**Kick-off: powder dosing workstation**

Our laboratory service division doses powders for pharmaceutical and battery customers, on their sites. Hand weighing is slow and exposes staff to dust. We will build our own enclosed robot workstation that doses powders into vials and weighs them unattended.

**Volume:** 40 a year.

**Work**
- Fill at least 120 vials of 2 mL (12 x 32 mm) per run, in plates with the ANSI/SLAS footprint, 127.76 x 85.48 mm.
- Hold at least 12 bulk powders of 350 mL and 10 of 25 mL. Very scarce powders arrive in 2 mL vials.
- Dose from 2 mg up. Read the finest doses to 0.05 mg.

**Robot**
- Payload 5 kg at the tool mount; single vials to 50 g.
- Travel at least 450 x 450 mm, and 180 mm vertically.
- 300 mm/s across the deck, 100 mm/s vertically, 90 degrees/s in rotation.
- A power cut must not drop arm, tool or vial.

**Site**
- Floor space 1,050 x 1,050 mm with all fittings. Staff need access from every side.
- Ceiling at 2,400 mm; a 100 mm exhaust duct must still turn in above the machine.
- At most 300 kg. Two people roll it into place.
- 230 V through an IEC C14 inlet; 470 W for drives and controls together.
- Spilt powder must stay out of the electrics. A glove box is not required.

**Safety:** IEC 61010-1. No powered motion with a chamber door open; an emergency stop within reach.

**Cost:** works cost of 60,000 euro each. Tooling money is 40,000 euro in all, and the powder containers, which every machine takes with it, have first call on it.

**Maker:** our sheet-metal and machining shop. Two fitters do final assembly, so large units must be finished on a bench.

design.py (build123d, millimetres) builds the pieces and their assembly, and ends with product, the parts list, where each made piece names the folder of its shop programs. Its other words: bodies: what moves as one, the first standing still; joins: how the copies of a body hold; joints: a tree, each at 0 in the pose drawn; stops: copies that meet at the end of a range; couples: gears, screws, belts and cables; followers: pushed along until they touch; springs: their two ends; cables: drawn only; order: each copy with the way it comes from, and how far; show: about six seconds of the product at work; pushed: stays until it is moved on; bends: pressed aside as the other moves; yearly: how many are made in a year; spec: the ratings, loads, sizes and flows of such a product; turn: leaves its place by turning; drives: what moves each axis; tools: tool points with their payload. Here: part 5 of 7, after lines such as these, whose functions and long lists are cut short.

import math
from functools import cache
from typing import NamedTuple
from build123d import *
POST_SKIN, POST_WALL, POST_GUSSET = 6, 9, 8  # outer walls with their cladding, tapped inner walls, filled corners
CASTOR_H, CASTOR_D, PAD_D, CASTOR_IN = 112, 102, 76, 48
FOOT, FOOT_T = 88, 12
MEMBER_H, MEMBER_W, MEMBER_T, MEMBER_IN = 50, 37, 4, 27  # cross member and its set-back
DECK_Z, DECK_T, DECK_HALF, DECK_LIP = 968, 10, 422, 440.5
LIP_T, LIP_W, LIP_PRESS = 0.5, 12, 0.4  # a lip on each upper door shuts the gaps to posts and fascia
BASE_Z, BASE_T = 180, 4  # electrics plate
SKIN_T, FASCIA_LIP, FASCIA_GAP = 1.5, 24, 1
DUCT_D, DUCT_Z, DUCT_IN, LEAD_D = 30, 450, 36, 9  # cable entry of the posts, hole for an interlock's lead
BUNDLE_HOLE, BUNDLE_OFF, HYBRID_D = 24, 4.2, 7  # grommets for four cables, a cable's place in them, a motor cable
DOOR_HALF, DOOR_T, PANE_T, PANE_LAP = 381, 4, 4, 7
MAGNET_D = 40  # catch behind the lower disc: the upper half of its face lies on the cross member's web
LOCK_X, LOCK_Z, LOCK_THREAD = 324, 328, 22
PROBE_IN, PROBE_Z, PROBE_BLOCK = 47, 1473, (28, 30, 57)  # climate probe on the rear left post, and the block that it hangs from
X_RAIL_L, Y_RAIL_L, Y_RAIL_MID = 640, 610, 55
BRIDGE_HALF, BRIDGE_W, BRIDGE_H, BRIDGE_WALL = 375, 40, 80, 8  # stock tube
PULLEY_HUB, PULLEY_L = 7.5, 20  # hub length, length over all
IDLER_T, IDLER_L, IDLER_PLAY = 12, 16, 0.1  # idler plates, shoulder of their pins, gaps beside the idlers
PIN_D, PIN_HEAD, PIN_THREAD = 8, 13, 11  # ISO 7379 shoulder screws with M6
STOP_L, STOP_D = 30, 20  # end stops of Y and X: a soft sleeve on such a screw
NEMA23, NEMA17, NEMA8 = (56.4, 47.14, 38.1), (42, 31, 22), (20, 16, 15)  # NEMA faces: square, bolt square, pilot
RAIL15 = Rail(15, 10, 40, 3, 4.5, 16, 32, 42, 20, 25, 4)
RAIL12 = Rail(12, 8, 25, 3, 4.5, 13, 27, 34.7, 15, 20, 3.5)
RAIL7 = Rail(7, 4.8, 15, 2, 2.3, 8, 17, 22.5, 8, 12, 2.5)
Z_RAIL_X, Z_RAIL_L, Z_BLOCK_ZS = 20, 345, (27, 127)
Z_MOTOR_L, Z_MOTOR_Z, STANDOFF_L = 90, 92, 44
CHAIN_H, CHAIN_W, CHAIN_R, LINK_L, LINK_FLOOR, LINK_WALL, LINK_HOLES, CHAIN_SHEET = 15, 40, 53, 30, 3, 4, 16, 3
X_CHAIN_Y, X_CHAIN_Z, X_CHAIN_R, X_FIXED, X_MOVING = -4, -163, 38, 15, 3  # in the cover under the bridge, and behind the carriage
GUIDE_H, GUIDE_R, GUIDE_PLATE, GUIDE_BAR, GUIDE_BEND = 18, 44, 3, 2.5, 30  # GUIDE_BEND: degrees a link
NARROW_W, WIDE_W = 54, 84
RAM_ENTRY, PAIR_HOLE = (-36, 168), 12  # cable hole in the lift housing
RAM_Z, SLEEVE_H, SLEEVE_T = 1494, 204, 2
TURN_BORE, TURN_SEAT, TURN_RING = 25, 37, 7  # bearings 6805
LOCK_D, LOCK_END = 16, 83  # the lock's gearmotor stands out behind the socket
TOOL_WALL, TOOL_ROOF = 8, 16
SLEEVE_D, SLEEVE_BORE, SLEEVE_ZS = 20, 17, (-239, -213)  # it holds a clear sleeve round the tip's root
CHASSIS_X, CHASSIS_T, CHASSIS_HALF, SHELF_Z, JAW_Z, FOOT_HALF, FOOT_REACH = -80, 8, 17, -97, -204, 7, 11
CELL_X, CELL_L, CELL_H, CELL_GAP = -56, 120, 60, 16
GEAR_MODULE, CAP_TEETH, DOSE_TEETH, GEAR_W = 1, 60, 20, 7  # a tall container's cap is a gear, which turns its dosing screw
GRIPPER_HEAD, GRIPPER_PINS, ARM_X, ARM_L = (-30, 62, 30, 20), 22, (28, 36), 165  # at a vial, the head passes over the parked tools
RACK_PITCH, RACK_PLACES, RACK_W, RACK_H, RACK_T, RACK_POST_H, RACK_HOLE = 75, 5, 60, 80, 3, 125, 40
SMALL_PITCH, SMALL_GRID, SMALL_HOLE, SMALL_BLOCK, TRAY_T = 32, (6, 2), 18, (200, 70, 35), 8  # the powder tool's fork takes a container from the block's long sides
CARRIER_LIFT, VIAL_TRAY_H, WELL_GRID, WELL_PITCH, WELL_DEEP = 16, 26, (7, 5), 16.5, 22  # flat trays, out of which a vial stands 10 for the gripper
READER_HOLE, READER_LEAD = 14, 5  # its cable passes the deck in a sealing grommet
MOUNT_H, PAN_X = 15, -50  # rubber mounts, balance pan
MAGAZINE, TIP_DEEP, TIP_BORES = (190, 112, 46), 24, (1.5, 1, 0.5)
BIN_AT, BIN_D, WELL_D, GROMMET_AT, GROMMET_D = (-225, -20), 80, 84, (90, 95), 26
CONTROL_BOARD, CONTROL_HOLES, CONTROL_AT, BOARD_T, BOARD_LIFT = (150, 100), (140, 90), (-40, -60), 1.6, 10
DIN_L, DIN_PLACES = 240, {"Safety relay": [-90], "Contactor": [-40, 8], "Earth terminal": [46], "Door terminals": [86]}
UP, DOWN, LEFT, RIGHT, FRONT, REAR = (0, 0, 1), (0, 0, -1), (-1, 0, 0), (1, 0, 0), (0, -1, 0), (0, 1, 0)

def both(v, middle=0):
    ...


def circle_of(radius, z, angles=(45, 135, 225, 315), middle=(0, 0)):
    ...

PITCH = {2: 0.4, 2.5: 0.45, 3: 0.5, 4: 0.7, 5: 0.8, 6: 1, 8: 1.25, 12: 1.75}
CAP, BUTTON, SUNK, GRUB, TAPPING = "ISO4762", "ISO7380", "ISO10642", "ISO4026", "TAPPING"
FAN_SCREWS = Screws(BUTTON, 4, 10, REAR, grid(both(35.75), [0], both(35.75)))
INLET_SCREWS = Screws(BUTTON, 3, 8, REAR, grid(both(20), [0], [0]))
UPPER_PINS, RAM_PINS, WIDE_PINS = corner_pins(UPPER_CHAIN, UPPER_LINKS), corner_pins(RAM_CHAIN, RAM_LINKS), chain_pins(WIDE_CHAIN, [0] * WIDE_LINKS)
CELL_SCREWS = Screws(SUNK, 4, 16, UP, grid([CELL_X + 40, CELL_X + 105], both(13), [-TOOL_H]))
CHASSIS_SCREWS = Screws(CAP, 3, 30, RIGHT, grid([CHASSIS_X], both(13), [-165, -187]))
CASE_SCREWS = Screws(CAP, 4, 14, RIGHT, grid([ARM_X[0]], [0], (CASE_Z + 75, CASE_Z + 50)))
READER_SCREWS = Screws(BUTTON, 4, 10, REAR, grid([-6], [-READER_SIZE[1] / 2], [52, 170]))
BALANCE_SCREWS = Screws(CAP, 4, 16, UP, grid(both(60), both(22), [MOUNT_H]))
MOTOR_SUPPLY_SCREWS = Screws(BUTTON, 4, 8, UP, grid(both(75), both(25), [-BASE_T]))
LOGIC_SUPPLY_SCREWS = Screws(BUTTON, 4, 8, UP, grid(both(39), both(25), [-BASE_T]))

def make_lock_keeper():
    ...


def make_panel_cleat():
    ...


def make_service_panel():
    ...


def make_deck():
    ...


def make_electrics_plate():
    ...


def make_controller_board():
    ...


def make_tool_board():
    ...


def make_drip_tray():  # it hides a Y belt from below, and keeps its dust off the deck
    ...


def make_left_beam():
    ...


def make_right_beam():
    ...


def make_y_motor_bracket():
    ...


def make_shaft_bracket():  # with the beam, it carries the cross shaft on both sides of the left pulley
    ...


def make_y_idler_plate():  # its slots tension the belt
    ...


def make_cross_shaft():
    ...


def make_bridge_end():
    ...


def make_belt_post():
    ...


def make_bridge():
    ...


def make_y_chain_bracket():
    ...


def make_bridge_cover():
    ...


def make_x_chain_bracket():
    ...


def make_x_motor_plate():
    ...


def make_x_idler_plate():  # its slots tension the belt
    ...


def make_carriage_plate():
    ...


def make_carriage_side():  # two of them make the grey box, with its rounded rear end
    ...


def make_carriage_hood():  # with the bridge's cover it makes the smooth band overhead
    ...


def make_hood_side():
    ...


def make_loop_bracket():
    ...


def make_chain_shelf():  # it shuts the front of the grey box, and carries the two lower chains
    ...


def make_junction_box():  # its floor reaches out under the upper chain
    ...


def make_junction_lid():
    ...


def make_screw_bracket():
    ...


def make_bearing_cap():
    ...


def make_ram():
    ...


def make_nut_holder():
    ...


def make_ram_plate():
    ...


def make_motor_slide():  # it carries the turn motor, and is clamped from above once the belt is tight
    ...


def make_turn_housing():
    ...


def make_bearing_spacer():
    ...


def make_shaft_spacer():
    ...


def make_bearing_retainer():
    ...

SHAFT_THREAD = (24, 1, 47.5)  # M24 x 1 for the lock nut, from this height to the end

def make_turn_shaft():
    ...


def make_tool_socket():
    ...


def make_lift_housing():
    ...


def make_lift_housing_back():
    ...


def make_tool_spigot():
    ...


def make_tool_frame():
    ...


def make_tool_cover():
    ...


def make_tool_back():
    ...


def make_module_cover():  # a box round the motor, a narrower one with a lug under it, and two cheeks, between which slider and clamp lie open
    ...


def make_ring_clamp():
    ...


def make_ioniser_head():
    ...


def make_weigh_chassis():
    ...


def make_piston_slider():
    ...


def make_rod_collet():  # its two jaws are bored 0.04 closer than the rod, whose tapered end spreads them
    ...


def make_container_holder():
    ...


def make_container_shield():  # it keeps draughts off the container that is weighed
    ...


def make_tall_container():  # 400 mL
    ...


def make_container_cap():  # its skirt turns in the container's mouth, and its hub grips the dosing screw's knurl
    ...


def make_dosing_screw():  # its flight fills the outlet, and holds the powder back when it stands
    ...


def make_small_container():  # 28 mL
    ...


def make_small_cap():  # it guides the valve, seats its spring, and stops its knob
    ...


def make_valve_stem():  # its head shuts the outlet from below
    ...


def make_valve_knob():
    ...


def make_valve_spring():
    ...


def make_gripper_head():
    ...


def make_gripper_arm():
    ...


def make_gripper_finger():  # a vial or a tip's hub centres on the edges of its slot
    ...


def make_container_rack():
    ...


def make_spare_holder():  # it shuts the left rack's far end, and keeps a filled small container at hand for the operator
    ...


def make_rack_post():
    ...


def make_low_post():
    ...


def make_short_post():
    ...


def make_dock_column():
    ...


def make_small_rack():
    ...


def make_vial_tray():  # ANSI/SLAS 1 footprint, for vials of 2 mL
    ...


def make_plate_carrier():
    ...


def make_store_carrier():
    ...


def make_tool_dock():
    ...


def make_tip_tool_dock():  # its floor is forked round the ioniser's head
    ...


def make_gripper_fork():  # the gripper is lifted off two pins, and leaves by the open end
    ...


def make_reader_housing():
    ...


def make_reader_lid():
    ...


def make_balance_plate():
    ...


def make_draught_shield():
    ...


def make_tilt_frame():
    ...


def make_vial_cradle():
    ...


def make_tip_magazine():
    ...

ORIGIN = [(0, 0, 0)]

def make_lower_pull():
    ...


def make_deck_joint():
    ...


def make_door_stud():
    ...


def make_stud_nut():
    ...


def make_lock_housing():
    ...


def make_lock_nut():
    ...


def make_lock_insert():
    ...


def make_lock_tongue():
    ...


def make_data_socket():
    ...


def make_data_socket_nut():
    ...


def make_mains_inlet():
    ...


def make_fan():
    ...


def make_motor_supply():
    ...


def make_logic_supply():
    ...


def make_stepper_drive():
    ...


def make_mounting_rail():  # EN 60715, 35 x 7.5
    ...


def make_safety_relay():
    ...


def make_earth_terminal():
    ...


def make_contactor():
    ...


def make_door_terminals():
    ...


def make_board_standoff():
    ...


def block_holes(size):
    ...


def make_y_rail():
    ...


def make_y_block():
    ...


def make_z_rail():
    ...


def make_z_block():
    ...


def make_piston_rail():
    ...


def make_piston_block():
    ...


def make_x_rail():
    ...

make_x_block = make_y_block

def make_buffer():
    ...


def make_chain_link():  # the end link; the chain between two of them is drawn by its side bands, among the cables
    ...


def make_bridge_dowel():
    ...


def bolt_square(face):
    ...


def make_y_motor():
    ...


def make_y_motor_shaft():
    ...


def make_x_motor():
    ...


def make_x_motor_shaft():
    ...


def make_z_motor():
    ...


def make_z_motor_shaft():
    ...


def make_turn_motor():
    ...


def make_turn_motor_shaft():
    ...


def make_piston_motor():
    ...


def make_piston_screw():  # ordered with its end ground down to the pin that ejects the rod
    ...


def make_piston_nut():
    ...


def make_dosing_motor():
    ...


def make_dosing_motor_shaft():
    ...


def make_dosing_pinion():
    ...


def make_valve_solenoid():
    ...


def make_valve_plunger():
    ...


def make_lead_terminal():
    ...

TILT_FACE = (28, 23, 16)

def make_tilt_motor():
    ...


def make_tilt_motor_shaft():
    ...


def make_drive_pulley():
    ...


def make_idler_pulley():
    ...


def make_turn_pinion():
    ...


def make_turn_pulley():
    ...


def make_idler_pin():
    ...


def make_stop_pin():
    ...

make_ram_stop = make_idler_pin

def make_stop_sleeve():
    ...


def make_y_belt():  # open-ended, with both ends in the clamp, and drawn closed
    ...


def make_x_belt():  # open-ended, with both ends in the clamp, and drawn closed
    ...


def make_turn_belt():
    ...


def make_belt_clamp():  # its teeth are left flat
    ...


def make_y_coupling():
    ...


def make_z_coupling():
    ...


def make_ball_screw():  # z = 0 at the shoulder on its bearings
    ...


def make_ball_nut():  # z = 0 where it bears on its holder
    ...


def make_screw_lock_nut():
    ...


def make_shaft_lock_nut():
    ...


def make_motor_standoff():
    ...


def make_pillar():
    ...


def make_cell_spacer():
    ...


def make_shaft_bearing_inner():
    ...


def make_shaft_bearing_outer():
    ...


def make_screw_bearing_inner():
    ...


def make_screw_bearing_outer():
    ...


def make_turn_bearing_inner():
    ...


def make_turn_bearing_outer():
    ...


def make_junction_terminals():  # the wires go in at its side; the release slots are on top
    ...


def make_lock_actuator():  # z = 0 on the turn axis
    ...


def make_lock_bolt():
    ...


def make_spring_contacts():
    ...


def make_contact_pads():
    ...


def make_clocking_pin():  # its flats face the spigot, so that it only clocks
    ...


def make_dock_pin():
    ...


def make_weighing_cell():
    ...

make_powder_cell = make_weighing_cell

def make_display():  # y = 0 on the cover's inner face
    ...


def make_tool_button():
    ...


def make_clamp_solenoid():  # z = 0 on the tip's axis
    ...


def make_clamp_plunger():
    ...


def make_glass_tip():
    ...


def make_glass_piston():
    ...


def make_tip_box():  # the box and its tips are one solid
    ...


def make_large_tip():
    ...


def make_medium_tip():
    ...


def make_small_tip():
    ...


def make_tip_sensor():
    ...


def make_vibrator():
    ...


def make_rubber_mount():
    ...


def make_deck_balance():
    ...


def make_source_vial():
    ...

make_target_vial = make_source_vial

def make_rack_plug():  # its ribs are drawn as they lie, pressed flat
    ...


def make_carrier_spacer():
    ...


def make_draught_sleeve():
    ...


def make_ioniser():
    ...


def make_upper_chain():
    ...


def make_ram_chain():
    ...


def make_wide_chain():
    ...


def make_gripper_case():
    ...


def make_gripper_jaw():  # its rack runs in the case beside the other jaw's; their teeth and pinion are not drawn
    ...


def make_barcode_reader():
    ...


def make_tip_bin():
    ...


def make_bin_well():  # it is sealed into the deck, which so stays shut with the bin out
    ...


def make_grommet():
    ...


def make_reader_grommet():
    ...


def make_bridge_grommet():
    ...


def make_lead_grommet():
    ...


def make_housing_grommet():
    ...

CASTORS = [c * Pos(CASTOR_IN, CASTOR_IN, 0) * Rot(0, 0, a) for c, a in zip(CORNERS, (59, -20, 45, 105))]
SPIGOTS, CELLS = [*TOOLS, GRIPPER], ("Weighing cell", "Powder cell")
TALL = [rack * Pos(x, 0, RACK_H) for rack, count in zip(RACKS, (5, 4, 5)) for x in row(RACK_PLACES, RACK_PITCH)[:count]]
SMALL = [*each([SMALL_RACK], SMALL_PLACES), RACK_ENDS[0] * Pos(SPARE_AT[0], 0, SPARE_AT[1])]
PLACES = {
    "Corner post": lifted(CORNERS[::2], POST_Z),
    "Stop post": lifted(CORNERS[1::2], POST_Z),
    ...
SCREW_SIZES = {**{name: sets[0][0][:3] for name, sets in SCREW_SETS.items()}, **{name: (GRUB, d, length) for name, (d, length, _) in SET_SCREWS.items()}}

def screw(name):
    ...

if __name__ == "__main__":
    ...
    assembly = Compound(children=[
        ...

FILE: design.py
        *[at * make_door_stud() for at in PLACES["Door stud"]],  # Door stud
        *[at * make_stud_nut() for at in PLACES["Stud nut"]],  # Stud nut
        *[at * make_lower_pull() for at in PLACES["Lower pull"]],  # Lower pull
        *[at * make_lock_housing() for at in PLACES["Lock housing"]],  # Lock housing
        *[at * make_lock_insert() for at in PLACES["Lock insert"]],  # Lock insert
        *[at * make_lock_tongue() for at in PLACES["Lock tongue"]],  # Lock tongue
        *[at * make_lock_nut() for at in PLACES["Lock nut"]],  # Lock nut
        *[at * make_lock_keeper() for at in PLACES["Lock keeper"]],  # Lock keeper
        *[at * make_panel_cleat() for at in PLACES["Panel cleat"]],  # Panel cleat
        *[at * make_service_panel() for at in PLACES["Service panel"]],  # Service panel
        *[at * make_fan() for at in PLACES["Fan"]],  # Fan
        *[at * make_mains_inlet() for at in PLACES["Mains inlet"]],  # Mains inlet
        *[at * make_data_socket() for at in PLACES["Data socket"]],  # Data socket
        *[at * make_data_socket_nut() for at in PLACES["Data socket nut"]],  # Data socket nut
        *[at * make_electrics_plate() for at in PLACES["Electrics plate"]],  # Electrics plate
        *[at * make_motor_supply() for at in PLACES["Motor supply"]],  # Motor supply
        *[at * make_logic_supply() for at in PLACES["Logic supply"]],  # Logic supply
        *[at * make_stepper_drive() for at in PLACES["Stepper drive"]],  # Stepper drive
        *[at * make_mounting_rail() for at in PLACES["Mounting rail"]],  # Mounting rail
        *[at * make_safety_relay() for at in PLACES["Safety relay"]],  # Safety relay
        *[at * make_contactor() for at in PLACES["Contactor"]],  # Contactor
        *[at * make_earth_terminal() for at in PLACES["Earth terminal"]],  # Earth terminal
        *[at * make_door_terminals() for at in PLACES["Door terminals"]],  # Door terminals
        *[at * make_board_standoff() for at in PLACES["Board standoff"]],  # Board standoff
        *[at * make_controller_board() for at in PLACES["Controller board"]],  # Controller board
        *[at * make_deck() for at in PLACES["Deck"]],  # Deck
        *[at * make_grommet() for at in PLACES["Grommet"]],  # Grommet
        *[at * make_reader_grommet() for at in PLACES["Reader grommet"]],  # Reader grommet
        *[at * make_deck_joint() for at in PLACES["Deck joint"]],  # Deck joint
        *[at * make_bin_well() for at in PLACES["Bin well"]],  # Bin well
        *[at * make_tip_bin() for at in PLACES["Tip bin"]],  # Tip bin
        *[at * make_left_beam() for at in PLACES["Left beam"]],  # Left beam
        *[at * make_right_beam() for at in PLACES["Right beam"]],  # Right beam
        *[at * make_drip_tray() for at in PLACES["Drip tray"]],  # Drip tray
        *[at * make_y_rail() for at in PLACES["Y rail"]],  # Y rail
        *[at * make_y_block() for at in PLACES["Y block"]],  # Y block
        *[at * make_stop_pin() for at in PLACES["Stop pin"]],  # Stop pin
        *[at * make_stop_sleeve() for at in PLACES["Stop sleeve"]],  # Stop sleeve
        *[at * make_buffer() for at in PLACES["Buffer"]],  # Buffer
        *[at * make_ram_stop() for at in PLACES["Ram stop"]],  # Ram stop
        *[at * make_y_motor() for at in PLACES["Y motor"]],  # Y motor
        *[at * make_y_motor_shaft() for at in PLACES["Y motor shaft"]],  # Y motor shaft
        *[at * make_y_motor_bracket() for at in PLACES["Y motor bracket"]],  # Y motor bracket
        *[at * make_y_coupling() for at in PLACES["Y coupling"]],  # Y coupling
        *[at * make_cross_shaft() for at in PLACES["Cross shaft"]],  # Cross shaft
        *[at * make_shaft_bracket() for at in PLACES["Shaft bracket"]],  # Shaft bracket
        *[at * make_shaft_bearing_inner() for at in PLACES["Shaft bearing inner"]],  # Shaft bearing inner
        *[at * make_shaft_bearing_outer() for at in PLACES["Shaft bearing outer"]],  # Shaft bearing outer
        *[at * make_drive_pulley() for at in PLACES["Drive pulley"]],  # Drive pulley
        *[at * make_y_idler_plate() for at in PLACES["Y idler plate"]],  # Y idler plate
        *[at * make_idler_pulley() for at in PLACES["Idler pulley"]],  # Idler pulley
        *[at * make_idler_pin() for at in PLACES["Idler pin"]],  # Idler pin
        *[at * make_y_belt() for at in PLACES["Y belt"]],  # Y belt
        *[at * make_bridge_end() for at in PLACES["Bridge end"]],  # Bridge end
        *[at * make_belt_post() for at in PLACES["Belt post"]],  # Belt post
        *[at * make_belt_clamp() for at in PLACES["Belt clamp"]],  # Belt clamp
        *[at * make_bridge() for at in PLACES["Bridge"]],  # Bridge
        *[at * make_y_chain_bracket() for at in PLACES["Y chain bracket"]],  # Y chain bracket
        *[at * make_bridge_cover() for at in PLACES["Bridge cover"]],  # Bridge cover
        *[at * make_bridge_dowel() for at in PLACES["Bridge dowel"]],  # Bridge dowel
        *[at * make_chain_link() for at in PLACES["Chain link"]],  # Chain link
        *[at * make_bridge_grommet() for at in PLACES["Bridge grommet"]],  # Bridge grommet
        *[at * make_x_rail() for at in PLACES["X rail"]],  # X rail
        *[at * make_x_block() for at in PLACES["X block"]],  # X block
        *[at * make_x_motor() for at in PLACES["X motor"]],  # X motor
        *[at * make_x_motor_shaft() for at in PLACES["X motor shaft"]],  # X motor shaft
        *[at * make_x_motor_plate() for at in PLACES["X motor plate"]],  # X motor plate
        *[at * make_x_idler_plate() for at in PLACES["X idler plate"]],  # X idler plate
        *[at * make_x_belt() for at in PLACES["X belt"]],  # X belt
        *[at * make_carriage_plate() for at in PLACES["Carriage plate"]],  # Carriage plate
        *[at * make_x_chain_bracket() for at in PLACES["X chain bracket"]],  # X chain bracket
        *[at * make_screw_bracket() for at in PLACES["Screw bracket"]],  # Screw bracket
        *[at * make_carriage_hood() for at in PLACES["Carriage hood"]],  # Carriage hood
        *[at * make_hood_side() for at in PLACES["Hood side"]],  # Hood side
        *[at * make_chain_shelf() for at in PLACES["Chain shelf"]],  # Chain shelf
        *[at * make_wide_chain() for at in PLACES["Wide chain"]],  # Wide chain
        *[at * make_ram_chain() for at in PLACES["Ram chain"]],  # Ram chain
        *[at * make_upper_chain() for at in PLACES["Upper chain"]],  # Upper chain
        *[at * make_loop_bracket() for at in PLACES["Loop bracket"]],  # Loop bracket
        *[at * make_junction_box() for at in PLACES["Junction box"]],  # Junction box
        *[at * make_junction_lid() for at in PLACES["Junction lid"]],  # Junction lid
        *[at * make_carriage_side() for at in PLACES["Carriage side"]],  # Carriage side
        *[at * make_junction_terminals() for at in PLACES["Junction terminals"]],  # Junction terminals
        *[at * make_lead_grommet() for at in PLACES["Lead grommet"]],  # Lead grommet
        *[at * make_z_motor() for at in PLACES["Z motor"]],  # Z motor
        *[at * make_z_motor_shaft() for at in PLACES["Z motor shaft"]],  # Z motor shaft
        *[at * make_motor_standoff() for at in PLACES["Motor standoff"]],  # Motor standoff
        *[at * make_z_coupling() for at in PLACES["Z coupling"]],  # Z coupling
        *[at * make_ball_screw() for at in PLACES["Ball screw"]],  # Ball screw
        *[at * make_bearing_cap() for at in PLACES["Bearing cap"]],  # Bearing cap
        *[at * make_screw_bearing_inner() for at in PLACES["Screw bearing inner"]],  # Screw bearing inner
        *[at * make_screw_bearing_outer() for at in PLACES["Screw bearing outer"]],  # Screw bearing outer
        *[at * make_screw_lock_nut() for at in PLACES["Screw lock nut"]],  # Screw lock nut
        *[at * make_ball_nut() for at in PLACES["Ball nut"]],  # Ball nut
        *[at * make_z_block() for at in PLACES["Z block"]],  # Z block
        *[at * make_z_rail() for at in PLACES["Z rail"]],  # Z rail
        *[at * make_ram() for at in PLACES["Ram"]],  # Ram
        *[at * make_nut_holder() for at in PLACES["Nut holder"]],  # Nut holder
        *[at * make_ram_plate() for at in PLACES["Ram plate"]],  # Ram plate
        *[at * make_motor_slide() for at in PLACES["Motor slide"]],  # Motor slide
        *[at * make_turn_housing() for at in PLACES["Turn housing"]],  # Turn housing
        *[at * make_lift_housing() for at in PLACES["Lift housing"]],  # Lift housing
        *[at * make_lift_housing_back() for at in PLACES["Lift housing back"]],  # Lift housing back
        *[at * make_housing_grommet() for at in PLACES["Housing grommet"]],  # Housing grommet
        *[at * make_pillar() for at in PLACES["Pillar"]],  # Pillar
        *[at * make_turn_bearing_inner() for at in PLACES["Turn bearing inner"]],  # Turn bearing inner
        *[at * make_turn_bearing_outer() for at in PLACES["Turn bearing outer"]],  # Turn bearing outer
        *[at * make_bearing_spacer() for at in PLACES["Bearing spacer"]],  # Bearing spacer
        *[at * make_shaft_spacer() for at in PLACES["Shaft spacer"]],  # Shaft spacer
        *[at * make_bearing_retainer() for at in PLACES["Bearing retainer"]],  # Bearing retainer
        *[at * make_turn_motor() for at in PLACES["Turn motor"]],  # Turn motor
        *[at * make_turn_motor_shaft() for at in PLACES["Turn motor shaft"]],  # Turn motor shaft
        *[at * make_turn_pinion() for at in PLACES["Turn pinion"]],  # Turn pinion
        *[at * make_turn_pulley() for at in PLACES["Turn pulley"]],  # Turn pulley
        *[at * make_turn_belt() for at in PLACES["Turn belt"]],  # Turn belt
        *[at * make_shaft_lock_nut() for at in PLACES["Shaft lock nut"]],  # Shaft lock nut
        *[at * make_turn_shaft() for at in PLACES["Turn shaft"]],  # Turn shaft
        *[at * make_tool_socket() for at in PLACES["Tool socket"]],  # Tool socket
        *[at * make_lock_actuator() for at in PLACES["Lock actuator"]],  # Lock actuator
        *[at * make_lock_bolt() for at in PLACES["Lock bolt"]],  # Lock bolt
        *[at * make_spring_contacts() for at in PLACES["Spring contacts"]],  # Spring contacts
        *[at * make_tool_frame() for at in PLACES["Tool frame"]],  # Tool frame
        *[at * make_tool_cover() for at in PLACES["Tool cover"]],  # Tool cover
        *[at * make_tool_back() for at in PLACES["Tool back"]],  # Tool back
        *[at * make_weighing_cell() for at in PLACES["Weighing cell"]],  # Weighing cell
        *[at * make_powder_cell() for at in PLACES["Powder cell"]],  # Powder cell
        *[at * make_tool_spigot() for at in PLACES["Tool spigot"]],  # Tool spigot
        *[at * make_clocking_pin() for at in PLACES["Clocking pin"]],  # Clocking pin
        *[at * make_contact_pads() for at in PLACES["Contact pads"]],  # Contact pads
        *[at * make_display() for at in PLACES["Display"]],  # Display
        *[at * make_tool_button() for at in PLACES["Tool button"]],  # Tool button
        *[at * make_tool_board() for at in PLACES["Tool board"]],  # Tool board
        *[at * make_cell_spacer() for at in PLACES["Cell spacer"]],  # Cell spacer
        *[at * make_lead_terminal() for at in PLACES["Lead terminal"]],  # Lead terminal
        *[at * make_weigh_chassis() for at in PLACES["Weigh chassis"]],  # Weigh chassis
        *[at * make_module_cover() for at in PLACES["Module cover"]],  # Module cover
        *[at * make_ioniser_head() for at in PLACES["Ioniser head"]],  # Ioniser head
        *[at * make_ioniser() for at in PLACES["Ioniser"]],  # Ioniser
        *[at * make_ring_clamp() for at in PLACES["Ring clamp"]],  # Ring clamp
        *[at * make_draught_sleeve() for at in PLACES["Draught sleeve"]],  # Draught sleeve
        *[at * make_piston_slider() for at in PLACES["Piston slider"]],  # Piston slider
        *[at * make_piston_rail() for at in PLACES["Piston rail"]],  # Piston rail
        *[at * make_piston_block() for at in PLACES["Piston block"]],  # Piston block
        *[at * make_piston_motor() for at in PLACES["Piston motor"]],  # Piston motor
        *[at * make_piston_screw() for at in PLACES["Piston screw"]],  # Piston screw
        *[at * make_piston_nut() for at in PLACES["Piston nut"]],  # Piston nut
        *[at * make_rod_collet() for at in PLACES["Rod collet"]],  # Rod collet
        *[at * make_clamp_solenoid() for at in PLACES["Clamp solenoid"]],  # Clamp solenoid
        *[at * make_clamp_plunger() for at in PLACES["Clamp plunger"]],  # Clamp plunger
        *[at * make_glass_tip() for at in PLACES["Glass tip"]],  # Glass tip
        *[at * make_glass_piston() for at in PLACES["Glass piston"]],  # Glass piston
        *[at * make_container_holder() for at in PLACES["Container holder"]],  # Container holder
        *[at * make_container_shield() for at in PLACES["Container shield"]],  # Container shield
        *[at * make_dosing_motor() for at in PLACES["Dosing motor"]],  # Dosing motor
        *[at * make_dosing_motor_shaft() for at in PLACES["Dosing motor shaft"]],  # Dosing motor shaft
        *[at * make_dosing_pinion() for at in PLACES["Dosing pinion"]],  # Dosing pinion
        *[at * make_valve_solenoid() for at in PLACES["Valve solenoid"]],  # Valve solenoid
        *[at * make_valve_plunger() for at in PLACES["Valve plunger"]],  # Valve plunger
        *[at * make_gripper_head() for at in PLACES["Gripper head"]],  # Gripper head
        *[at * make_gripper_arm() for at in PLACES["Gripper arm"]],  # Gripper arm
        *[at * make_gripper_case() for at in PLACES["Gripper case"]],  # Gripper case
        *[at * make_gripper_jaw() for at in PLACES["Gripper jaw"]],  # Gripper jaw
        *[at * make_gripper_finger() for at in PLACES["Gripper finger"]],  # Gripper finger
        *[at * make_rack_post() for at in PLACES["Rack post"]],  # Rack post
        *[at * make_low_post() for at in PLACES["Low post"]],  # Low post
        *[at * make_short_post() for at in PLACES["Short post"]],  # Short post
        *[at * make_dock_column() for at in PLACES["Dock column"]],  # Dock column
        *[at * make_container_rack() for at in PLACES["Container rack"]],  # Container rack
        *[at * make_spare_holder() for at in PLACES["Spare holder"]],  # Spare holder
        *[at * make_rack_plug() for at in PLACES["Rack plug"]],  # Rack plug
        *[at * make_tall_container() for at in PLACES["Tall container"]],  # Tall container
        *[at * make_container_cap() for at in PLACES["Container cap"]],  # Container cap
        *[at * make_dosing_screw() for at in PLACES["Dosing screw"]],  # Dosing screw
        *[at * make_small_rack() for at in PLACES["Small rack"]],  # Small rack
        *[at * make_small_container() for at in PLACES["Small container"]],  # Small container
        *[at * make_small_cap() for at in PLACES["Small cap"]],  # Small cap
        *[at * make_valve_stem() for at in PLACES["Valve stem"]],  # Valve stem
        *[at * make_valve_knob() for at in PLACES["Valve knob"]],  # Valve knob
        *[at * make_valve_spring() for at in PLACES["Valve spring"]],  # Valve spring
        *[at * make_plate_carrier() for at in PLACES["Plate carrier"]],  # Plate carrier
        *[at * make_carrier_spacer() for at in PLACES["Carrier spacer"]],  # Carrier spacer
        *[at * make_vial_tray() for at in PLACES["Vial tray"]],  # Vial tray
        *[at * make_store_carrier() for at in PLACES["Store carrier"]],  # Store carrier
        *[at * make_tip_box() for at in PLACES["Tip box"]],  # Tip box
        *[at * make_tool_dock() for at in PLACES["Tool dock"]],  # Tool dock
        *[at * make_tip_tool_dock() for at in PLACES["Tip tool dock"]],  # Tip tool dock
        *[at * make_dock_pin() for at in PLACES["Dock pin"]],  # Dock pin
        *[at * make_gripper_fork() for at in PLACES["Gripper fork"]],  # Gripper fork
        *[at * make_reader_housing() for at in PLACES["Reader housing"]],  # Reader housing
        *[at * make_reader_lid() for at in PLACES["Reader lid"]],  # Reader lid
        *[at * make_barcode_reader() for at in PLACES["Barcode reader"]],  # Barcode reader
        *[at * make_rubber_mount() for at in PLACES["Rubber mount"]],  # Rubber mount
        *[at * make_balance_plate() for at in PLACES["Balance plate"]],  # Balance plate
        *[at * make_deck_balance() for at in PLACES["Deck balance"]],  # Deck balance
        *[at * make_draught_shield() for at in PLACES["Draught shield"]],  # Draught shield
        *[at * make_target_vial() for at in PLACES["Target vial"]],  # Target vial
        *[at * make_tilt_frame() for at in PLACES["Tilt frame"]],  # Tilt frame
        *[at * make_vibrator() for at in PLACES["Vibrator"]],  # Vibrator
        *[at * make_tilt_motor() for at in PLACES["Tilt motor"]],  # Tilt motor
        *[at * make_tilt_motor_shaft() for at in PLACES["Tilt motor shaft"]],  # Tilt motor shaft
        *[at * make_vial_cradle() for at in PLACES["Vial cradle"]],  # Vial cradle
        *[at * make_source_vial() for at in PLACES["Source vial"]],  # Source vial
        *[at * make_tip_magazine() for at in PLACES["Tip magazine"]],  # Tip magazine
        *[at * make_tip_sensor() for at in PLACES["Tip sensor"]],  # Tip sensor
        *[at * make_large_tip() for at in PLACES["Large tip"]],  # Large tip
        *[at * make_medium_tip() for at in PLACES["Medium tip"]],  # Medium tip
        *[at * make_small_tip() for at in PLACES["Small tip"]],  # Small tip
        *[at * screw("Foot screw") for at in PLACES["Foot screw"]],  # Foot screw
        *[at * screw("Member screw") for at in PLACES["Member screw"]],  # Member screw
        *[at * screw("Apron screw") for at in PLACES["Apron screw"]],  # Apron screw
        *[at * screw("Earth bolt") for at in PLACES["Earth bolt"]],  # Earth bolt
        *[at * screw("Stop plate screw") for at in PLACES["Stop plate screw"]],  # Stop plate screw
        *[at * screw("Fascia screw") for at in PLACES["Fascia screw"]],  # Fascia screw
        *[at * screw("Roof screw") for at in PLACES["Roof screw"]],  # Roof screw
        *[at * screw("Collar screw") for at in PLACES["Collar screw"]],  # Collar screw
        *[at * screw("Hinge screw") for at in PLACES["Hinge screw"]],  # Hinge screw
        *[at * screw("Disc screw") for at in PLACES["Disc screw"]],  # Disc screw
        *[at * screw("Top disc screw") for at in PLACES["Top disc screw"]],  # Top disc screw
        *[at * screw("Interlock screw") for at in PLACES["Interlock screw"]],  # Interlock screw
        *[at * screw("Probe screw") for at in PLACES["Probe screw"]],  # Probe screw
        *[at * screw("Keeper screw") for at in PLACES["Keeper screw"]],  # Keeper screw
        *[at * screw("Cleat screw") for at in PLACES["Cleat screw"]],  # Cleat screw
        *[at * screw("Panel screw") for at in PLACES["Panel screw"]],  # Panel screw
        *[at * screw("Fan screw") for at in PLACES["Fan screw"]],  # Fan screw
        *[at * screw("Inlet screw") for at in PLACES["Inlet screw"]],  # Inlet screw
        *[at * screw("Deck screw") for at in PLACES["Deck screw"]],  # Deck screw
        *[at * screw("Base screw") for at in PLACES["Base screw"]],  # Base screw
        *[at * screw("Supply screw, thread lock") for at in PLACES["Supply screw, thread lock"]],  # Supply screw, thread lock
        *[at * screw("Drive screw") for at in PLACES["Drive screw"]],  # Drive screw
        *[at * screw("Mounting rail screw") for at in PLACES["Mounting rail screw"]],  # Mounting rail screw
        *[at * screw("Standoff screw") for at in PLACES["Standoff screw"]],  # Standoff screw
        *[at * screw("Board screw") for at in PLACES["Board screw"]],  # Board screw

        *[at * screw("Beam screw") for at in PLACES["Beam screw"]],  # Beam screw
        *[at * screw("Y rail screw") for at in PLACES["Y rail screw"]],  # Y rail screw
        *[at * screw("Drip tray screw") for at in PLACES["Drip tray screw"]],  # Drip tray screw
        *[at * screw("Y idler screw") for at in PLACES["Y idler screw"]],  # Y idler screw
        *[at * screw("Y bracket screw") for at in PLACES["Y bracket screw"]],  # Y bracket screw
        *[at * screw("Bearing screw") for at in PLACES["Bearing screw"]],  # Bearing screw
        *[at * screw("Motor screw") for at in PLACES["Motor screw"]],  # Motor screw
        *[at * screw("Y block screw") for at in PLACES["Y block screw"]],  # Y block screw
        *[at * screw("Bridge screw") for at in PLACES["Bridge screw"]],  # Bridge screw
        *[at * screw("Belt post screw") for at in PLACES["Belt post screw"]],  # Belt post screw
        *[at * screw("Clamp screw") for at in PLACES["Clamp screw"]],  # Clamp screw
        *[at * screw("X rail screw") for at in PLACES["X rail screw"]],  # X rail screw
        *[at * screw("X plate screw") for at in PLACES["X plate screw"]],  # X plate screw
        *[at * screw("X idler screw") for at in PLACES["X idler screw"]],  # X idler screw
        *[at * screw("Chain sheet screw") for at in PLACES["Chain sheet screw"]],  # Chain sheet screw
        *[at * screw("Link screw") for at in PLACES["Link screw"]],  # Link screw
        *[at * screw("X block screw") for at in PLACES["X block screw"]],  # X block screw
        *[at * screw("Z block screw") for at in PLACES["Z block screw"]],  # Z block screw
        *[at * screw("Bracket screw") for at in PLACES["Bracket screw"]],  # Bracket screw
        *[at * screw("Cap screw") for at in PLACES["Cap screw"]],  # Cap screw
        *[at * screw("Side screw, thread lock") for at in PLACES["Side screw, thread lock"]],  # Side screw, thread lock
        *[at * screw("Loop screw") for at in PLACES["Loop screw"]],  # Loop screw
        *[at * screw("Hood screw, thread lock") for at in PLACES["Hood screw, thread lock"]],  # Hood screw, thread lock
        *[at * screw("Shelf screw") for at in PLACES["Shelf screw"]],  # Shelf screw
        *[at * screw("Chain screw") for at in PLACES["Chain screw"]],  # Chain screw
        *[at * screw("Junction screw, thread lock") for at in PLACES["Junction screw, thread lock"]],  # Junction screw, thread lock
        *[at * screw("Lid screw") for at in PLACES["Lid screw"]],  # Lid screw
        *[at * screw("Z rail screw") for at in PLACES["Z rail screw"]],  # Z rail screw
        *[at * screw("Ram screw") for at in PLACES["Ram screw"]],  # Ram screw
        *[at * screw("Holder screw") for at in PLACES["Holder screw"]],  # Holder screw
        *[at * screw("Ball nut screw") for at in PLACES["Ball nut screw"]],  # Ball nut screw
        *[at * screw("Pillar screw") for at in PLACES["Pillar screw"]],  # Pillar screw
        *[at * screw("Turn motor screw") for at in PLACES["Turn motor screw"]],  # Turn motor screw
        *[at * screw("Slide screw") for at in PLACES["Slide screw"]],  # Slide screw
        *[at * screw("Retainer screw") for at in PLACES["Retainer screw"]],  # Retainer screw
        *[at * screw("Housing screw") for at in PLACES["Housing screw"]],  # Housing screw
        *[at * screw("Socket screw") for at in PLACES["Socket screw"]],  # Socket screw
        *[at * screw("Spigot screw") for at in PLACES["Spigot screw"]],  # Spigot screw
        *[at * screw("Cover screw") for at in PLACES["Cover screw"]],  # Cover screw
        *[at * screw("Cell screw") for at in PLACES["Cell screw"]],  # Cell screw
        *[at * screw("Chassis screw") for at in PLACES["Chassis screw"]],  # Chassis screw
        *[at * screw("Tool board screw") for at in PLACES["Tool board screw"]],  # Tool board screw
        *[at * screw("Module screw") for at in PLACES["Module screw"]],  # Module screw
        *[at * screw("Head screw") for at in PLACES["Head screw"]],  # Head screw
        *[at * screw("Ring screw") for at in PLACES["Ring screw"]],  # Ring screw
        *[at * screw("Piston rail screw") for at in PLACES["Piston rail screw"]],  # Piston rail screw
        *[at * screw("Slider screw") for at in PLACES["Slider screw"]],  # Slider screw
        *[at * screw("Piston motor screw") for at in PLACES["Piston motor screw"]],  # Piston motor screw
        *[at * screw("Dosing motor screw") for at in PLACES["Dosing motor screw"]],  # Dosing motor screw
        *[at * screw("Arm screw") for at in PLACES["Arm screw"]],  # Arm screw
        *[at * screw("Case screw") for at in PLACES["Case screw"]],  # Case screw
        *[at * screw("Finger screw") for at in PLACES["Finger screw"]],  # Finger screw
        *[at * screw("Deck post screw") for at in PLACES["Deck post screw"]],  # Deck post screw
        *[at * screw("Rack screw") for at in PLACES["Rack screw"]],  # Rack screw
        *[at * screw("Tray screw") for at in PLACES["Tray screw"]],  # Tray screw
        *[at * screw("Block screw") for at in PLACES["Block screw"]],  # Block screw
        *[at * screw("Carrier screw") for at in PLACES["Carrier screw"]],  # Carrier screw
        *[at * screw("Store screw") for at in PLACES["Store screw"]],  # Store screw
        *[at * screw("Reader foot screw") for at in PLACES["Reader foot screw"]],  # Reader foot screw
        *[at * screw("Reader screw") for at in PLACES["Reader screw"]],  # Reader screw
        *[at * screw("Reader lid screw") for at in PLACES["Reader lid screw"]],  # Reader lid screw
        *[at * screw("Mount screw") for at in PLACES["Mount screw"]],  # Mount screw
        *[at * screw("Balance screw") for at in PLACES["Balance screw"]],  # Balance screw
        *[at * screw("Tilt motor screw") for at in PLACES["Tilt motor screw"]],  # Tilt motor screw
        *[at * screw("Magazine screw, thread lock") for at in PLACES["Magazine screw, thread lock"]],  # Magazine screw, thread lock
        *[at * screw("Sensor screw") for at in PLACES["Sensor screw"]],  # Sensor screw
        *[at * screw("Pulley set screw") for at in PLACES["Pulley set screw"]],  # Pulley set screw
        *[at * screw("Coupling set screw") for at in PLACES["Coupling set screw"]],  # Coupling set screw
        *[at * screw("Turn set screw") for at in PLACES["Turn set screw"]],  # Turn set screw
        *[at * screw("Pinion set screw") for at in PLACES["Pinion set screw"]],  # Pinion set screw
        *[at * screw("Dosing set screw") for at in PLACES["Dosing set screw"]],  # Dosing set screw
        *[at * screw("Cradle set screw") for at in PLACES["Cradle set screw"]],  # Cradle set screw
    ])


# ---------------------------------------------------------------- pieces
BLUE, GREY, WHITE, BLACK, SILVER = "#0589da paint", "#bab8c4 paint", "#e4e4e2 paint", "#26282b paint", "aluminium"
CREAM, DARK = "#c9c8ac plastic", "black plastic"
AL, PROFILE, AL_SHEET, STEEL, STAINLESS, TURNED = "aluminium 6061-T6", "aluminium 6063-T6", "aluminium 5052-H32", "steel DC01", "stainless steel 304", "stainless steel 303"
MADE = {
    (AL, BLUE): ["Foot plate"],
    (STEEL, BLUE): ["Fascia"],
    (AL_SHEET, BLUE): ["Post cover", "Stop post cover", "Roof corner cover", "Roof"],
    (STEEL, GREY): ["Cross member", "Apron", "Lock keeper", "Panel cleat", "Y chain bracket", "Bridge cover", "X chain bracket", "Loop bracket"],
    (AL_SHEET, "#f2c200 paint"): ["Stop plate"],
    (AL_SHEET, GREY): ["Upper door"],
    (STAINLESS, "brushed stainless steel"): ["Lower door", "Service panel"],
    (TURNED, "stainless steel"): ["Hinge disc", "Catch disc", "Turn shaft", "Tool spigot", "Cross shaft"],
    (STAINLESS, "stainless steel"): ["Balance plate", "Draught shield", "Bearing cap", "Bearing retainer", "Motor slide", "Gripper finger"],
    (AL_SHEET, SILVER): ["Electrics plate", "Deck", "Lift housing", "Lift housing back"],
    (AL_SHEET, "#8b8b88 paint"): ["Carriage side"],
    (AL_SHEET, WHITE): ["Tool cover", "Tool back"],
    (PROFILE, SILVER): ["Corner post", "Stop post", "Roof corner", "Bridge"],
    (PROFILE, "#2c2e31 black anodised aluminium"): ["Container rack"],
    (AL, SILVER): ["Exhaust collar", "Left beam", "Right beam", "Y motor bracket", "Shaft bracket", "Y idler plate", "Bridge end", "Belt post", "X motor plate", "X idler plate", "Carriage plate", "Screw bracket", "Nut holder",
                   "Ram", "Ram plate", "Turn housing", "Bearing spacer", "Shaft spacer", "Weigh chassis", "Piston slider", "Rack post", "Low post", "Dock column", "Small rack", "Plate carrier", "Store carrier", "Gripper fork", "Gripper arm", "Tilt frame", "Vial cradle"],
    (AL, "#2c2e31 black anodised aluminium"): ["Tool socket", "Tool frame", "Tool dock", "Gripper head", "Tip tool dock"],
    ("acetal (POM)", "black plastic"): ["Tip magazine", "Rod collet"],
    ("PA12", "#2c2e31 plastic"): ["Junction box", "Junction lid", "Module cover", "Container holder", "Reader housing", "Reader lid"],
    ("FR4", "green plastic"): ["Controller board", "Tool board"],
    ("foam", "black rubber"): ["Door seal"],
    (AL_SHEET, "#b2b3b8 paint"): ["Carriage hood", "Hood side", "Drip tray"],
    (AL_SHEET, "#6e7073 paint"): ["Container shield"],
    (AL, "bright anodised aluminium"): ["Ring clamp", "Probe block", "Short post", "Vial tray"],
    ("PA12", "#77787a plastic"): ["Chain shelf"],
    ("PA12", "#34363a plastic"): ["Ioniser head", "Spare holder"],
    ("PP", CREAM): ["Tall container", "Small container"],
    ("acetal (POM)", CREAM): ["Small cap", "Valve knob"],
    ("acetal (POM)", "#33332d plastic"): ["Container cap"],
    (TURNED, "polished stainless steel"): ["Dosing screw"],
    (STAINLESS, "polished stainless steel"): ["Valve stem", "Valve spring"],
}


def threads(male, d, points, way, length, pitch=None):
    return [{"male": male, "d": d, "pitch": pitch or PITCH[d], "from": list(p), "to": [a + length * b for a, b in zip(p, way)]} for p in points]


def holes_for(screws, grip):
    """The tapped holes of a bought unit, which begin grip under the heads."""
    return threads(False, screws.d, [[a + grip * b for a, b in zip(p, screws.way)] for p in screws.seats], screws.way, screws.length - grip + 1)


def bought(name, material, finish, grams, *lists, **more):
    return {"bought": name, "material": material, "finish": finish, "grams": grams, **({"threads": sum(lists, [])} if lists else {}), **more}


def unit(name, material, *parts):
    """The pieces of one bought unit: (piece, finish, grams, threads ...)."""
    return {piece: bought(name, material, *rest) for piece, *rest in parts}


def guide(name, size, axis, length, grams):
    return unit(f"profile rail and carriage miniature {size.w}, {length} long, {axis} axis", "bearing steel", (f"{name} rail", "ground steel", grams[0]),
                (f"{name} block", "ground steel", grams[1], threads(False, size.screw, block_holes(size), DOWN, size.deep)))


def bearing(piece, name, grams):
    return unit(name, "bearing steel", (f"{piece} inner", "ground steel", 0.35 * grams), (f"{piece} outer", "ground steel", 0.65 * grams))


def set_hole(d, z, start, end):
    return threads(False, d, [(start, 0, z)], RIGHT, end - start)


BOUGHT = {
    **unit("swivelling levelling castor 500 kg, M12 stem, its pad on a self-locking M12 lead screw with thumb wheel", "aluminium",
           ("Castor plate", "#e8e5dc paint", 130, threads(True, 12, [(0, 0, CASTOR_H)], UP, FOOT_T)), ("Castor body", "#e8e5dc paint", 570), ("Castor pad", "black rubber", 220),
           ("Castor adjuster", "#b5432c plastic", 120), ("Castor wheel", DARK, 90)),
    **unit("concealed steel cabinet hinge with built-in stop at 90 degrees", "steel", ("Hinge bracket", "zinc steel", 95), ("Hinge leaf", "zinc steel", 230)),
    **unit("quarter-turn cam lock M22 with tongue", "zinc", ("Lock housing", BLACK, 40, threads(True, LOCK_THREAD, ORIGIN, UP, 18, 1.5)), ("Lock insert", BLACK, 25), ("Lock tongue", "zinc steel", 22)),
    "Lock nut": bought("panel nut M22 x 1.5", "steel", "zinc steel", 10, threads(False, LOCK_THREAD, ORIGIN, UP, 5, 1.5)),
    "Pane": bought("toughened glass pane 4 mm, cut to shape", "glass", "clear", 5400),
    "Upper pull": bought("undercut recessed pull for a slot 26 x 116, 56 deep, self-adhesive from behind", "PA6", DARK, 60),
    "Lower pull": bought("snap-in recessed pull 40 x 102 with finger lip", "PA6", DARK, 22),
    "Catch magnet": bought(f"ferrite pot magnet {MAGNET_D} x {MEMBER_IN - DOOR_T} with counterbore, holding force 90 N", "steel", "zinc steel", 175),  # it holds the door shut against its seals
    "Interlock actuator": bought("coded steel armature of the guard lock", "steel", "zinc steel", 240),
    "Door interlock": bought("two-channel door interlock with electromagnetic guard lock, power to lock, 24 V 6 W, holding force 500 N", "PA6-GF30", "#8c8d84 plastic", 480),
    "Door lip": bought(f"self-adhesive polyurethane draught lip {LIP_T} x {LIP_W}, from the roll", "TPU", "black rubber", 20, flexible=True),
    "Deck joint": bought("neutral-cure silicone sealant", "silicone", "grey rubber", 4),
    "Door stud": bought("capacitor discharge weld stud M5 x 12", "stainless steel 304", "stainless steel", 2, threads(True, 5, [(0, 0, 2)], UP, 10)),
    "Earth stud": bought("earthing weld stud M5 x 12, flange 13", "stainless steel 304", "stainless steel", 3, threads(True, 5, [(0, 0, 2)], UP, 10)),
    **dict.fromkeys(("Stud nut", "Earth nut"), {"bought": "ISO4032 M5"}),
    "Earth ring": bought("ring terminal for an M5 stud and 2.5 mm2", "copper", "tin", 0.9),
    "Earth washer": bought("serrated lock washer for M5, outer teeth, DIN 6798 A", "stainless steel 304", "stainless steel", 0.25),
    **unit("latching emergency stop for a hole of 16.2, mushroom 29, two NC contacts", "PA6", ("Stop button", "red plastic", 11, threads(True, 16, [(0, 0, 0.5)], UP, 8, 1)),
           ("Stop button nut", "grey plastic", 1, threads(False, 16, ORIGIN, UP, 5, 1)), ("Stop contacts", "grey plastic", 8)),
    **dict.fromkeys(("Tool button", "Reset button"), bought("flush push button M12 x 0.75, one NO contact, 2 A", "stainless steel 304", "blackened steel", 6, threads(True, 12, ORIGIN, UP, 12, 0.75))),
    "Button nut": bought("panel nut M12 x 0.75", "brass", "nickel", 1.1, threads(False, 12, ORIGIN, UP, 3, 0.75)),
    "Gas inlet": bought("bulkhead push-in fitting 6 mm, M14", "brass", "nickel", 28, threads(True, 14, ORIGIN, DOWN, 14, 1)),
    "Gas inlet nut": bought("panel nut M14 x 1", "brass", "nickel", 5, threads(False, 14, ORIGIN, UP, 4, 1)),
    "Data socket": bought("RJ45 bulkhead coupler M20", "PA6", DARK, 16, threads(True, 20, ORIGIN, UP, 14, 1.5)),
    "Data socket nut": bought("panel nut M20 x 1.5", "PA6", DARK, 3, threads(False, 20, ORIGIN, UP, 4, 1.5)),
    "Mains inlet": bought("IEC 60320 C14 inlet with filter, fuse 6.3 A and switch, 250 V", "PA6-GF30 V0", DARK, 90, holes_for(INLET_SCREWS, SKIN_T)),
    "Fan": bought("fan 80 x 25, 24 V 2 W", "PBT-GF30", DARK, 80, holes_for(FAN_SCREWS, SKIN_T)),
    "Motor supply": bought("enclosed power supply 100-240 V to 48 V 6.7 A, 320 W", "aluminium", SILVER, 900, holes_for(MOTOR_SUPPLY_SCREWS, BASE_T)),
    "Logic supply": bought("enclosed power supply 100-240 V to 24 V 6.5 A, 150 W", "aluminium", SILVER, 480, holes_for(LOGIC_SUPPLY_SCREWS, BASE_T)),
    "Stepper drive": bought("closed-loop stepper drive 20-50 V, 5 A peak, RS-485", "aluminium", BLACK, 280),
    "Mounting rail": bought(f"top-hat rail EN 60715 35 x 7.5, {DIN_L} long", "steel", "zinc steel", 80),
    "Safety relay": bought("two-channel safety relay 24 V with manual reset, contacts 8 A", "PA6", "yellow plastic", 330),
    "Contactor": bought("contactor 9 A at 230 V AC, two poles and a mirror contact, coil 24 V 3 W", "PA6", "grey plastic", 230),
    "Door terminals": bought("terminal block, 20 ways of 1.5 mm2, for top-hat rail", "PA6", "grey plastic", 88),
    "Earth terminal": bought("earth terminal block, 10 ways of 4 mm2, for top-hat rail", "PA6", "green plastic", 70),
    "Board standoff": bought("hexagon standoff M3 x 10", "brass", "nickel", 2, threads(False, 3, ORIGIN, UP, BOARD_LIFT)),
    "Post grommet": bought(f"cable bushing for a hole of {DUCT_D}", "rubber EPDM", "black rubber", 4),
    "Grommet": bought(f"slit sealing grommet for 4 cables, hole {GROMMET_D}, wall {DECK_T}", "rubber EPDM", "black rubber", 8),
    "Reader grommet": bought(f"slit sealing grommet for 1 cable, hole {READER_HOLE}, wall {DECK_T}", "rubber EPDM", "black rubber", 2),
    **{f"{name} plug": bought(f"blind grommet, hole {hole}, wall {POST_WALL}", "rubber EPDM", "black rubber", grams) for name, hole, grams in (("Roof", BUNDLE_HOLE, 7), ("Post", LEAD_D, 1))},
    **{f"{name} grommet": bought(f"slit strain relief grommet for {count} cables, hole {hole}, wall {wall}", "rubber EPDM", "black rubber", grams)
       for name, count, hole, wall, grams in (("Roof", 4, BUNDLE_HOLE, POST_WALL, 5), ("Bridge", 4, BUNDLE_HOLE, BRIDGE_WALL, 3), ("Lead", 2, PAIR_HOLE, 3, 1), ("Housing", 2, PAIR_HOLE, SLEEVE_T, 1))},
    "Tip bin": bought("stainless beaker 80 x 100 with rim", "stainless steel 304", "stainless steel", 220),
    "Bin well": bought("stainless beaker 84 x 104 with rim", "stainless steel 304", "stainless steel", 240),
    "Chain link": bought(f"energy chain {CHAIN_H} x {CHAIN_W}, bend radius {CHAIN_R} on Y and {X_CHAIN_R} on X: end link with strain relief", "PA6-GF30", DARK, 10),
    **{f"{name} chain": bought(f"energy chain {GUIDE_H} x {width}, bend radius {GUIDE_R}, {len(pins) - 1} links", "PA6-GF30", "#2c2e31 plastic", grams)
       for name, pins, width, grams in (("Upper", UPPER_PINS, NARROW_W, 65), ("Ram", RAM_PINS, NARROW_W, 47), ("Wide", WIDE_PINS, WIDE_W, 58))},
    "Probe grommet": bought(f"slit sealing grommet for 1 cable, hole {LEAD_D}, wall {POST_WALL}", "rubber EPDM", "black rubber", 1),
    "Climate probe": bought("temperature and humidity probe with transmitter, 24 V 0.02 A, RS-485, M12 neck", "PC", "#a2a3a6 plastic", 140, threads(True, 12, [(PROBE_BLOCK[0] / 2, 0, 0)], UP, 10)),
    "Bridge dowel": {"bought": "ISO2338 4x16"},
    **guide("Y", RAIL15, "Y", Y_RAIL_L, (650, 59)), **guide("X", RAIL15, "X", X_RAIL_L, (680, 59)), **guide("Z", RAIL12, "Z", Z_RAIL_L, (225, 34)), **guide("Piston", RAIL7, "piston", 60, (13, 10)),
    "Buffer": bought("polyurethane buffer 10 x 24, 90 Shore A, with M4 stud", "TPU", "black rubber", 4, threads(True, 4, ORIGIN, DOWN, 6)),
    "Stop sleeve": bought("polyurethane spring sleeve 20 x 8 x 30, 70 Shore A", "TPU", "black rubber", 9),
    **{name: bought(f"shoulder screw 8 x {length}, M6, ISO 7379, 12.9, with thread lock", "steel", "blackened steel", grams, threads(True, 6, [(0, 0, -2.5)], DOWN, PIN_THREAD - 2.5))
       for name, length, grams in (("Idler pin", IDLER_L, 13), ("Ram stop", IDLER_L, 13), ("Stop pin", STOP_L, 19))},
    **unit("NEMA 23 stepper motor 1.2 N m, 2.8 A, two shaft ends, with multi-turn absolute encoder", "steel", ("Y motor", BLACK, 850), ("Y motor shaft", "ground steel", 48)),
    **unit("NEMA 23 stepper motor 1.2 N m, 2.8 A, with multi-turn absolute encoder", "steel", ("X motor", BLACK, 830), ("X motor shaft", "ground steel", 33)),
    **unit("NEMA 17 stepper motor 0.55 N m, 2 A, with multi-turn absolute encoder and spring brake 0.4 N m 24 V", "steel", ("Z motor", BLACK, 610, threads(False, 3, bolt_square(NEMA17), DOWN, 5)), ("Z motor shaft", "ground steel", 10)),
    **unit("NEMA 17 stepper motor 0.55 N m, 2 A, with multi-turn absolute encoder", "steel", ("Turn motor", BLACK, 410, threads(False, 3, bolt_square(NEMA17), DOWN, 5)), ("Turn motor shaft", "ground steel", 10)),
    **unit("NEMA 8 stepper motor 0.016 N m, 0.6 A, with multi-turn absolute encoder, lead screw 3.5 x 1 with machined end, and nut", "steel", ("Piston motor", BLACK, 72, threads(False, 2, bolt_square(NEMA8), DOWN, 5)), ("Piston screw", "ground steel", 8),
           ("Piston nut", "brass", 3, threads(True, 8, ORIGIN, DOWN, 6, 1))),
    **unit("NEMA 11 stepper motor 0.7 A with planetary gearbox 14:1, 0.8 N m, and multi-turn absolute encoder", "steel", ("Tilt motor", BLACK, 245, threads(False, 3, bolt_square(TILT_FACE), DOWN, 5)), ("Tilt motor shaft", "ground steel", 10)),
    **unit("NEMA 8 stepper motor 0.016 N m, 0.6 A, with encoder", "steel", ("Dosing motor", BLACK, 62, threads(False, 2, bolt_square(NEMA8), DOWN, 5)), ("Dosing motor shaft", "ground steel", 4)),
    "Dosing pinion": bought(f"spur gear, module {GEAR_MODULE}, {DOSE_TEETH} teeth, bore 4, with hub", "acetal (POM)", DARK, 4, set_hole(3, 2.5, 2, 6)),
    "Y coupling": bought("bellows coupling 20 x 28, bores 8 and 8", "aluminium", SILVER, 18, *[set_hole(4, z, 4, 10) for z in both(9)]),
    "Z coupling": bought("bellows coupling 20 x 28, bores 5 and 8", "aluminium", SILVER, 19, *[set_hole(4, z, r, 10) for z, r in zip(both(9), (2.5, 4))]),
    "Drive pulley": bought("timing pulley HTD 3M, 24 teeth, 9 mm belt, bore 8", "aluminium", SILVER, 14, set_hole(4, PULLEY_HUB / 2, 4, 8)),
    "Idler pulley": bought("idler pulley HTD 3M, 24 teeth, on two sealed ball bearings, bore 8", "aluminium", SILVER, 20),
    "Y belt": bought("timing belt HTD 3M, 3 mm pitch, 9 wide, 1344 long", "rubber", "black rubber", 30, flexible=True),
    "X belt": bought("timing belt HTD 3M, 3 mm pitch, 9 wide, 1452 long", "rubber", "black rubber", 32, flexible=True),
    "Turn belt": bought("timing belt GT2, 6 wide, 200 long", "rubber", "black rubber", 2, flexible=True),
    "Belt clamp": bought("clamp plate for belt HTD 3M, 9 wide", "aluminium", SILVER, 11),
    "Turn pinion": bought("timing pulley GT2, 16 teeth, bore 5", "aluminium", SILVER, 4, set_hole(3, 3.5, 2.5, 6.5)),
    "Turn pulley": bought("timing pulley GT2, 80 teeth, bore 25", "aluminium", SILVER, 50, set_hole(4, 3.5, TURN_BORE / 2, 17.5)),
    **unit("ball screw and nut 12 x 5, thread 254 long", "bearing steel", ("Ball screw", "ground steel", 235, threads(True, 10, [(0, 0, -15)], DOWN, 9, 1)),
           ("Ball nut", "ground steel", 130, threads(False, 4, circle_of(16.5, 0), DOWN, 8))),
    **bearing("Shaft bearing", "sealed ball bearing 608, 8 x 22 x 7", 12), **bearing("Screw bearing", "angular contact ball bearing 7000, 10 x 26 x 8", 19), **bearing("Turn bearing", "sealed thin ball bearing 6805, 25 x 37 x 7", 22),
    "Screw lock nut": bought("precision lock nut M10 x 1", "steel", "blackened steel", 6, threads(False, 10, ORIGIN, UP, 6, 1)),
    "Shaft lock nut": bought("precision lock nut M24 x 1", "steel", "blackened steel", 26, threads(False, SHAFT_THREAD[0], ORIGIN, UP, 7, SHAFT_THREAD[1])),
    "Motor standoff": bought("hexagon standoff M3 x 44, male and female", "steel", "zinc steel", 10, threads(True, 3, ORIGIN, DOWN, 4), threads(False, 3, [(0, 0, STANDOFF_L)], DOWN, 8)),
    "Pillar": bought("spacer sleeve 14 x 5.3 x 30", "aluminium", SILVER, 11),
    "Cell spacer": bought("spacer sleeve 6 x 3.2 x 16", "aluminium", SILVER, 1),
    "Junction terminals": bought("self-adhesive spring terminal strip, 32 poles, 8 A, side entry", "PA6", "grey plastic", 58),  # for 25 cores and 3 screens
    "Lead terminal": bought("self-adhesive solder terminal strip, 10 poles", "FR4", "green plastic", 1),
    **unit(f"linear actuator {LOCK_D} mm, 24 V 0.15 A, gearmotor with self-locking lead screw and current-limiting driver, 100 N, 2 mm/s, stroke 5, M12, with cone bolt and locked signal", "steel",
           ("Lock actuator", "blackened steel", 55, threads(True, 12, [(0, 0, 35)], UP, 11, 1)), ("Lock bolt", "ground steel", 5)),
    **unit("tubular pull solenoid 15 x 15, conical pole, 24 V 24 W in pulses at 5% duty, 3 N at full stroke, extended by a spring of 1 N, stroke 3, with tapered plunger", "steel",
           ("Clamp solenoid", "zinc steel", 17, threads(True, 6, [(0, 0, FOOT_REACH - 4)], UP, 4, 0.5)), ("Clamp plunger", "ground steel", 2)),
    **unit("tubular push solenoid 10 x 24, conical pole, 24 V 24 W in pulses at 5% duty, 1 N at full stroke, spring return, stroke 4.5", "steel", ("Valve solenoid", "zinc steel", 10), ("Valve plunger", "ground steel", 2)),
    "Spring contacts": bought("flanged spring contact connector for concentric rings, 4 poles, 3 A", "PA6", DARK, 1),
    "Contact pads": bought("round target connector with concentric rings, 4 poles, 3 A", "PA6", "brass", 1),
    "Clocking pin": bought("diamond locating pin 4 m6 with tapered nose, hardened", "steel", "ground steel", 1.2),
    "Dock pin": {"bought": "ISO2338 4x12"},
    **{name: bought(f"force compensation weighing cell {rating}, 24 V, serial, with overload spring", "aluminium", SILVER, 700, holes_for(CELL_SCREWS, TOOL_WALL), holes_for(CHASSIS_SCREWS, CELL_X - CHASSIS_X))
       for name, rating in zip(CELLS, ("620 g, 0.1 mg", "1220 g, 1 mg"))},
    "Display": bought("colour display module 3.5 inch, 5 V, serial", "glass", "#3c4c62 plastic", 65),
    "Glass tip": bought("borosilicate capillary 2 x 1.5 x 85 with grooved hub", "glass", "clear", 0.6, prop=True),
    "Glass piston": bought("borosilicate piston rod 1.44 x 104 with retaining bead, one end tapered", "glass", "clear", 0.4),
    **{f"{size} tip": bought(f"glass tip, bore {d} mm, with its hub and captive piston", "glass", "clear", 1, prop=True) for size, d in zip(("Large", "Medium", "Small"), TIP_BORES)},
    "Tip sensor": bought("photoelectric sensor 24 V with lamp, spot beam, background suppression set to 46 mm", "PA6", "grey plastic", 12),
    "Ioniser": bought("miniature point ioniser 10 x 50, 24 V 1 W, shockless emitter", "PBT-GF30", DARK, 9),
    "Draught sleeve": bought(f"clear acrylic tube {SLEEVE_D} x {SLEEVE_BORE}, cut to length", "acrylic", "clear", 2.7),
    "Vibrator": bought("encapsulated eccentric vibration motor 9 x 25, 24 V", "steel", "zinc steel", 6),
    "Rubber mount": bought("rubber buffer mount 15 x 15 M4, stud 10 mm and tapped hole", "rubber NR", "black rubber", 7.6, threads(True, 4, ORIGIN, DOWN, 10), threads(False, 4, [(0, 0, MOUNT_H)], DOWN, 4.5)),
    "Deck balance": bought("analytical weigh module 120 g, 0.01 mg, 24 V, with five-place vial pan", "stainless steel 304", "stainless steel", 1800, holes_for(BALANCE_SCREWS, TRAY_T)),
    "Source vial": bought("amber vial 2 mL, 12 x 32", "glass", "#9a5410 plastic", 2.5, prop=True),
    "Target vial": bought("clear vial 2 mL, 12 x 32", "glass", "clear", 2.5, prop=True),
    "Rack plug": bought(f"ribbed plug for tube {RACK_H} x {RACK_W} x {RACK_T}", "LDPE", DARK, 19),
    "Carrier spacer": bought(f"spacer sleeve 14 x 5.3 x {CARRIER_LIFT}", "aluminium", SILVER, 6),
    "Tip box": bought("box of 96 glass tips, ANSI/SLAS footprint", "PP", "#b4b5b2 plastic", 190, prop=True),
    **unit("parallel gripper with servo motor, rack and pinion, 24 V 0.4 A, RS-485, stroke 6 a jaw, 20 N, self-holding", "aluminium", ("Gripper case", BLACK, 240, holes_for(CASE_SCREWS, ARM_X[1] - ARM_X[0])), ("Gripper jaw", "ground steel", 18)),
    "Barcode reader": bought("fixed-mount barcode reader 24 V", "aluminium", BLACK, 320, holes_for(READER_SCREWS, 3)),
    **{name: {"bought": f"{kind} {d}x{length}" if kind == TAPPING else f"{kind} M{d}x{length}"} for name, (kind, d, length) in SCREW_SIZES.items()},
}
for name in ("Cover screw", "Housing screw", "Hood screw, thread lock", "Ring screw", "Reader screw"):
    BOUGHT[name]["finish"] = "stainless steel"


# ---------------------------------------------------------------- bodies and joints
def every(*names):
    return [f"{name}-{k + 1}" for name in names for k in range(len(PLACES[name]))]


def some(name, first, count=1):
    return every(name)[first:first + count]


def share(k, shares, *names):
    """The k-th of so many equal shares of these pieces' copies."""
    return [copy for name in names for copy in some(name, k * len(PLACES[name]) // shares, len(PLACES[name]) // shares)]


def tool_parts(k):
    return [*every(CELLS[k]), *share(k, 2, "Tool frame", "Tool cover", "Tool back", "Display", "Tool button", "Tool board", "Cell spacer", "Lead terminal", "Cover screw", "Cell screw", "Chassis screw", "Tool board screw"), *some("Button nut", 2 * k, 2),
            *share(k, 3, "Tool spigot", "Clocking pin", "Contact pads", "Spigot screw"), *share(k + 1, 3, "Board standoff", "Board screw")]


def earthing(k):
    return share(k, 5, "Earth ring", "Earth washer", "Earth nut")


SIDE_NAMES, LOWER_NAMES = ("front", "right", "rear", "left"), ("front", "right", "left")
FEET, TALLS, SMALLS = (range(1, len(places) + 1) for places in (CASTORS, TALL, SMALL))
BODIES = {
    "frame": [],
    "bridge": [*every("Y block", "Bridge end", "Y block screw", "Bridge screw", "Bridge", "Bridge grommet", "X rail", "X rail screw", "X motor", "X motor plate", "X idler plate", "X plate screw", "X idler screw", "X belt"), "Idler pin-3",
               *some("Belt post", 0, 2), *some("Belt clamp", 0, 2), *some("Belt post screw", 0, 4), *some("Clamp screw", 0, 8), *share(2, 3, "Stop pin", "Stop sleeve"), *some("Motor screw", 4, 4),
               *every("Bridge dowel", "Y chain bracket", "Bridge cover"), *some("Chain sheet screw", 0, 6), *some("Chain link", 1, 2), *some("Link screw", 2, 4)],
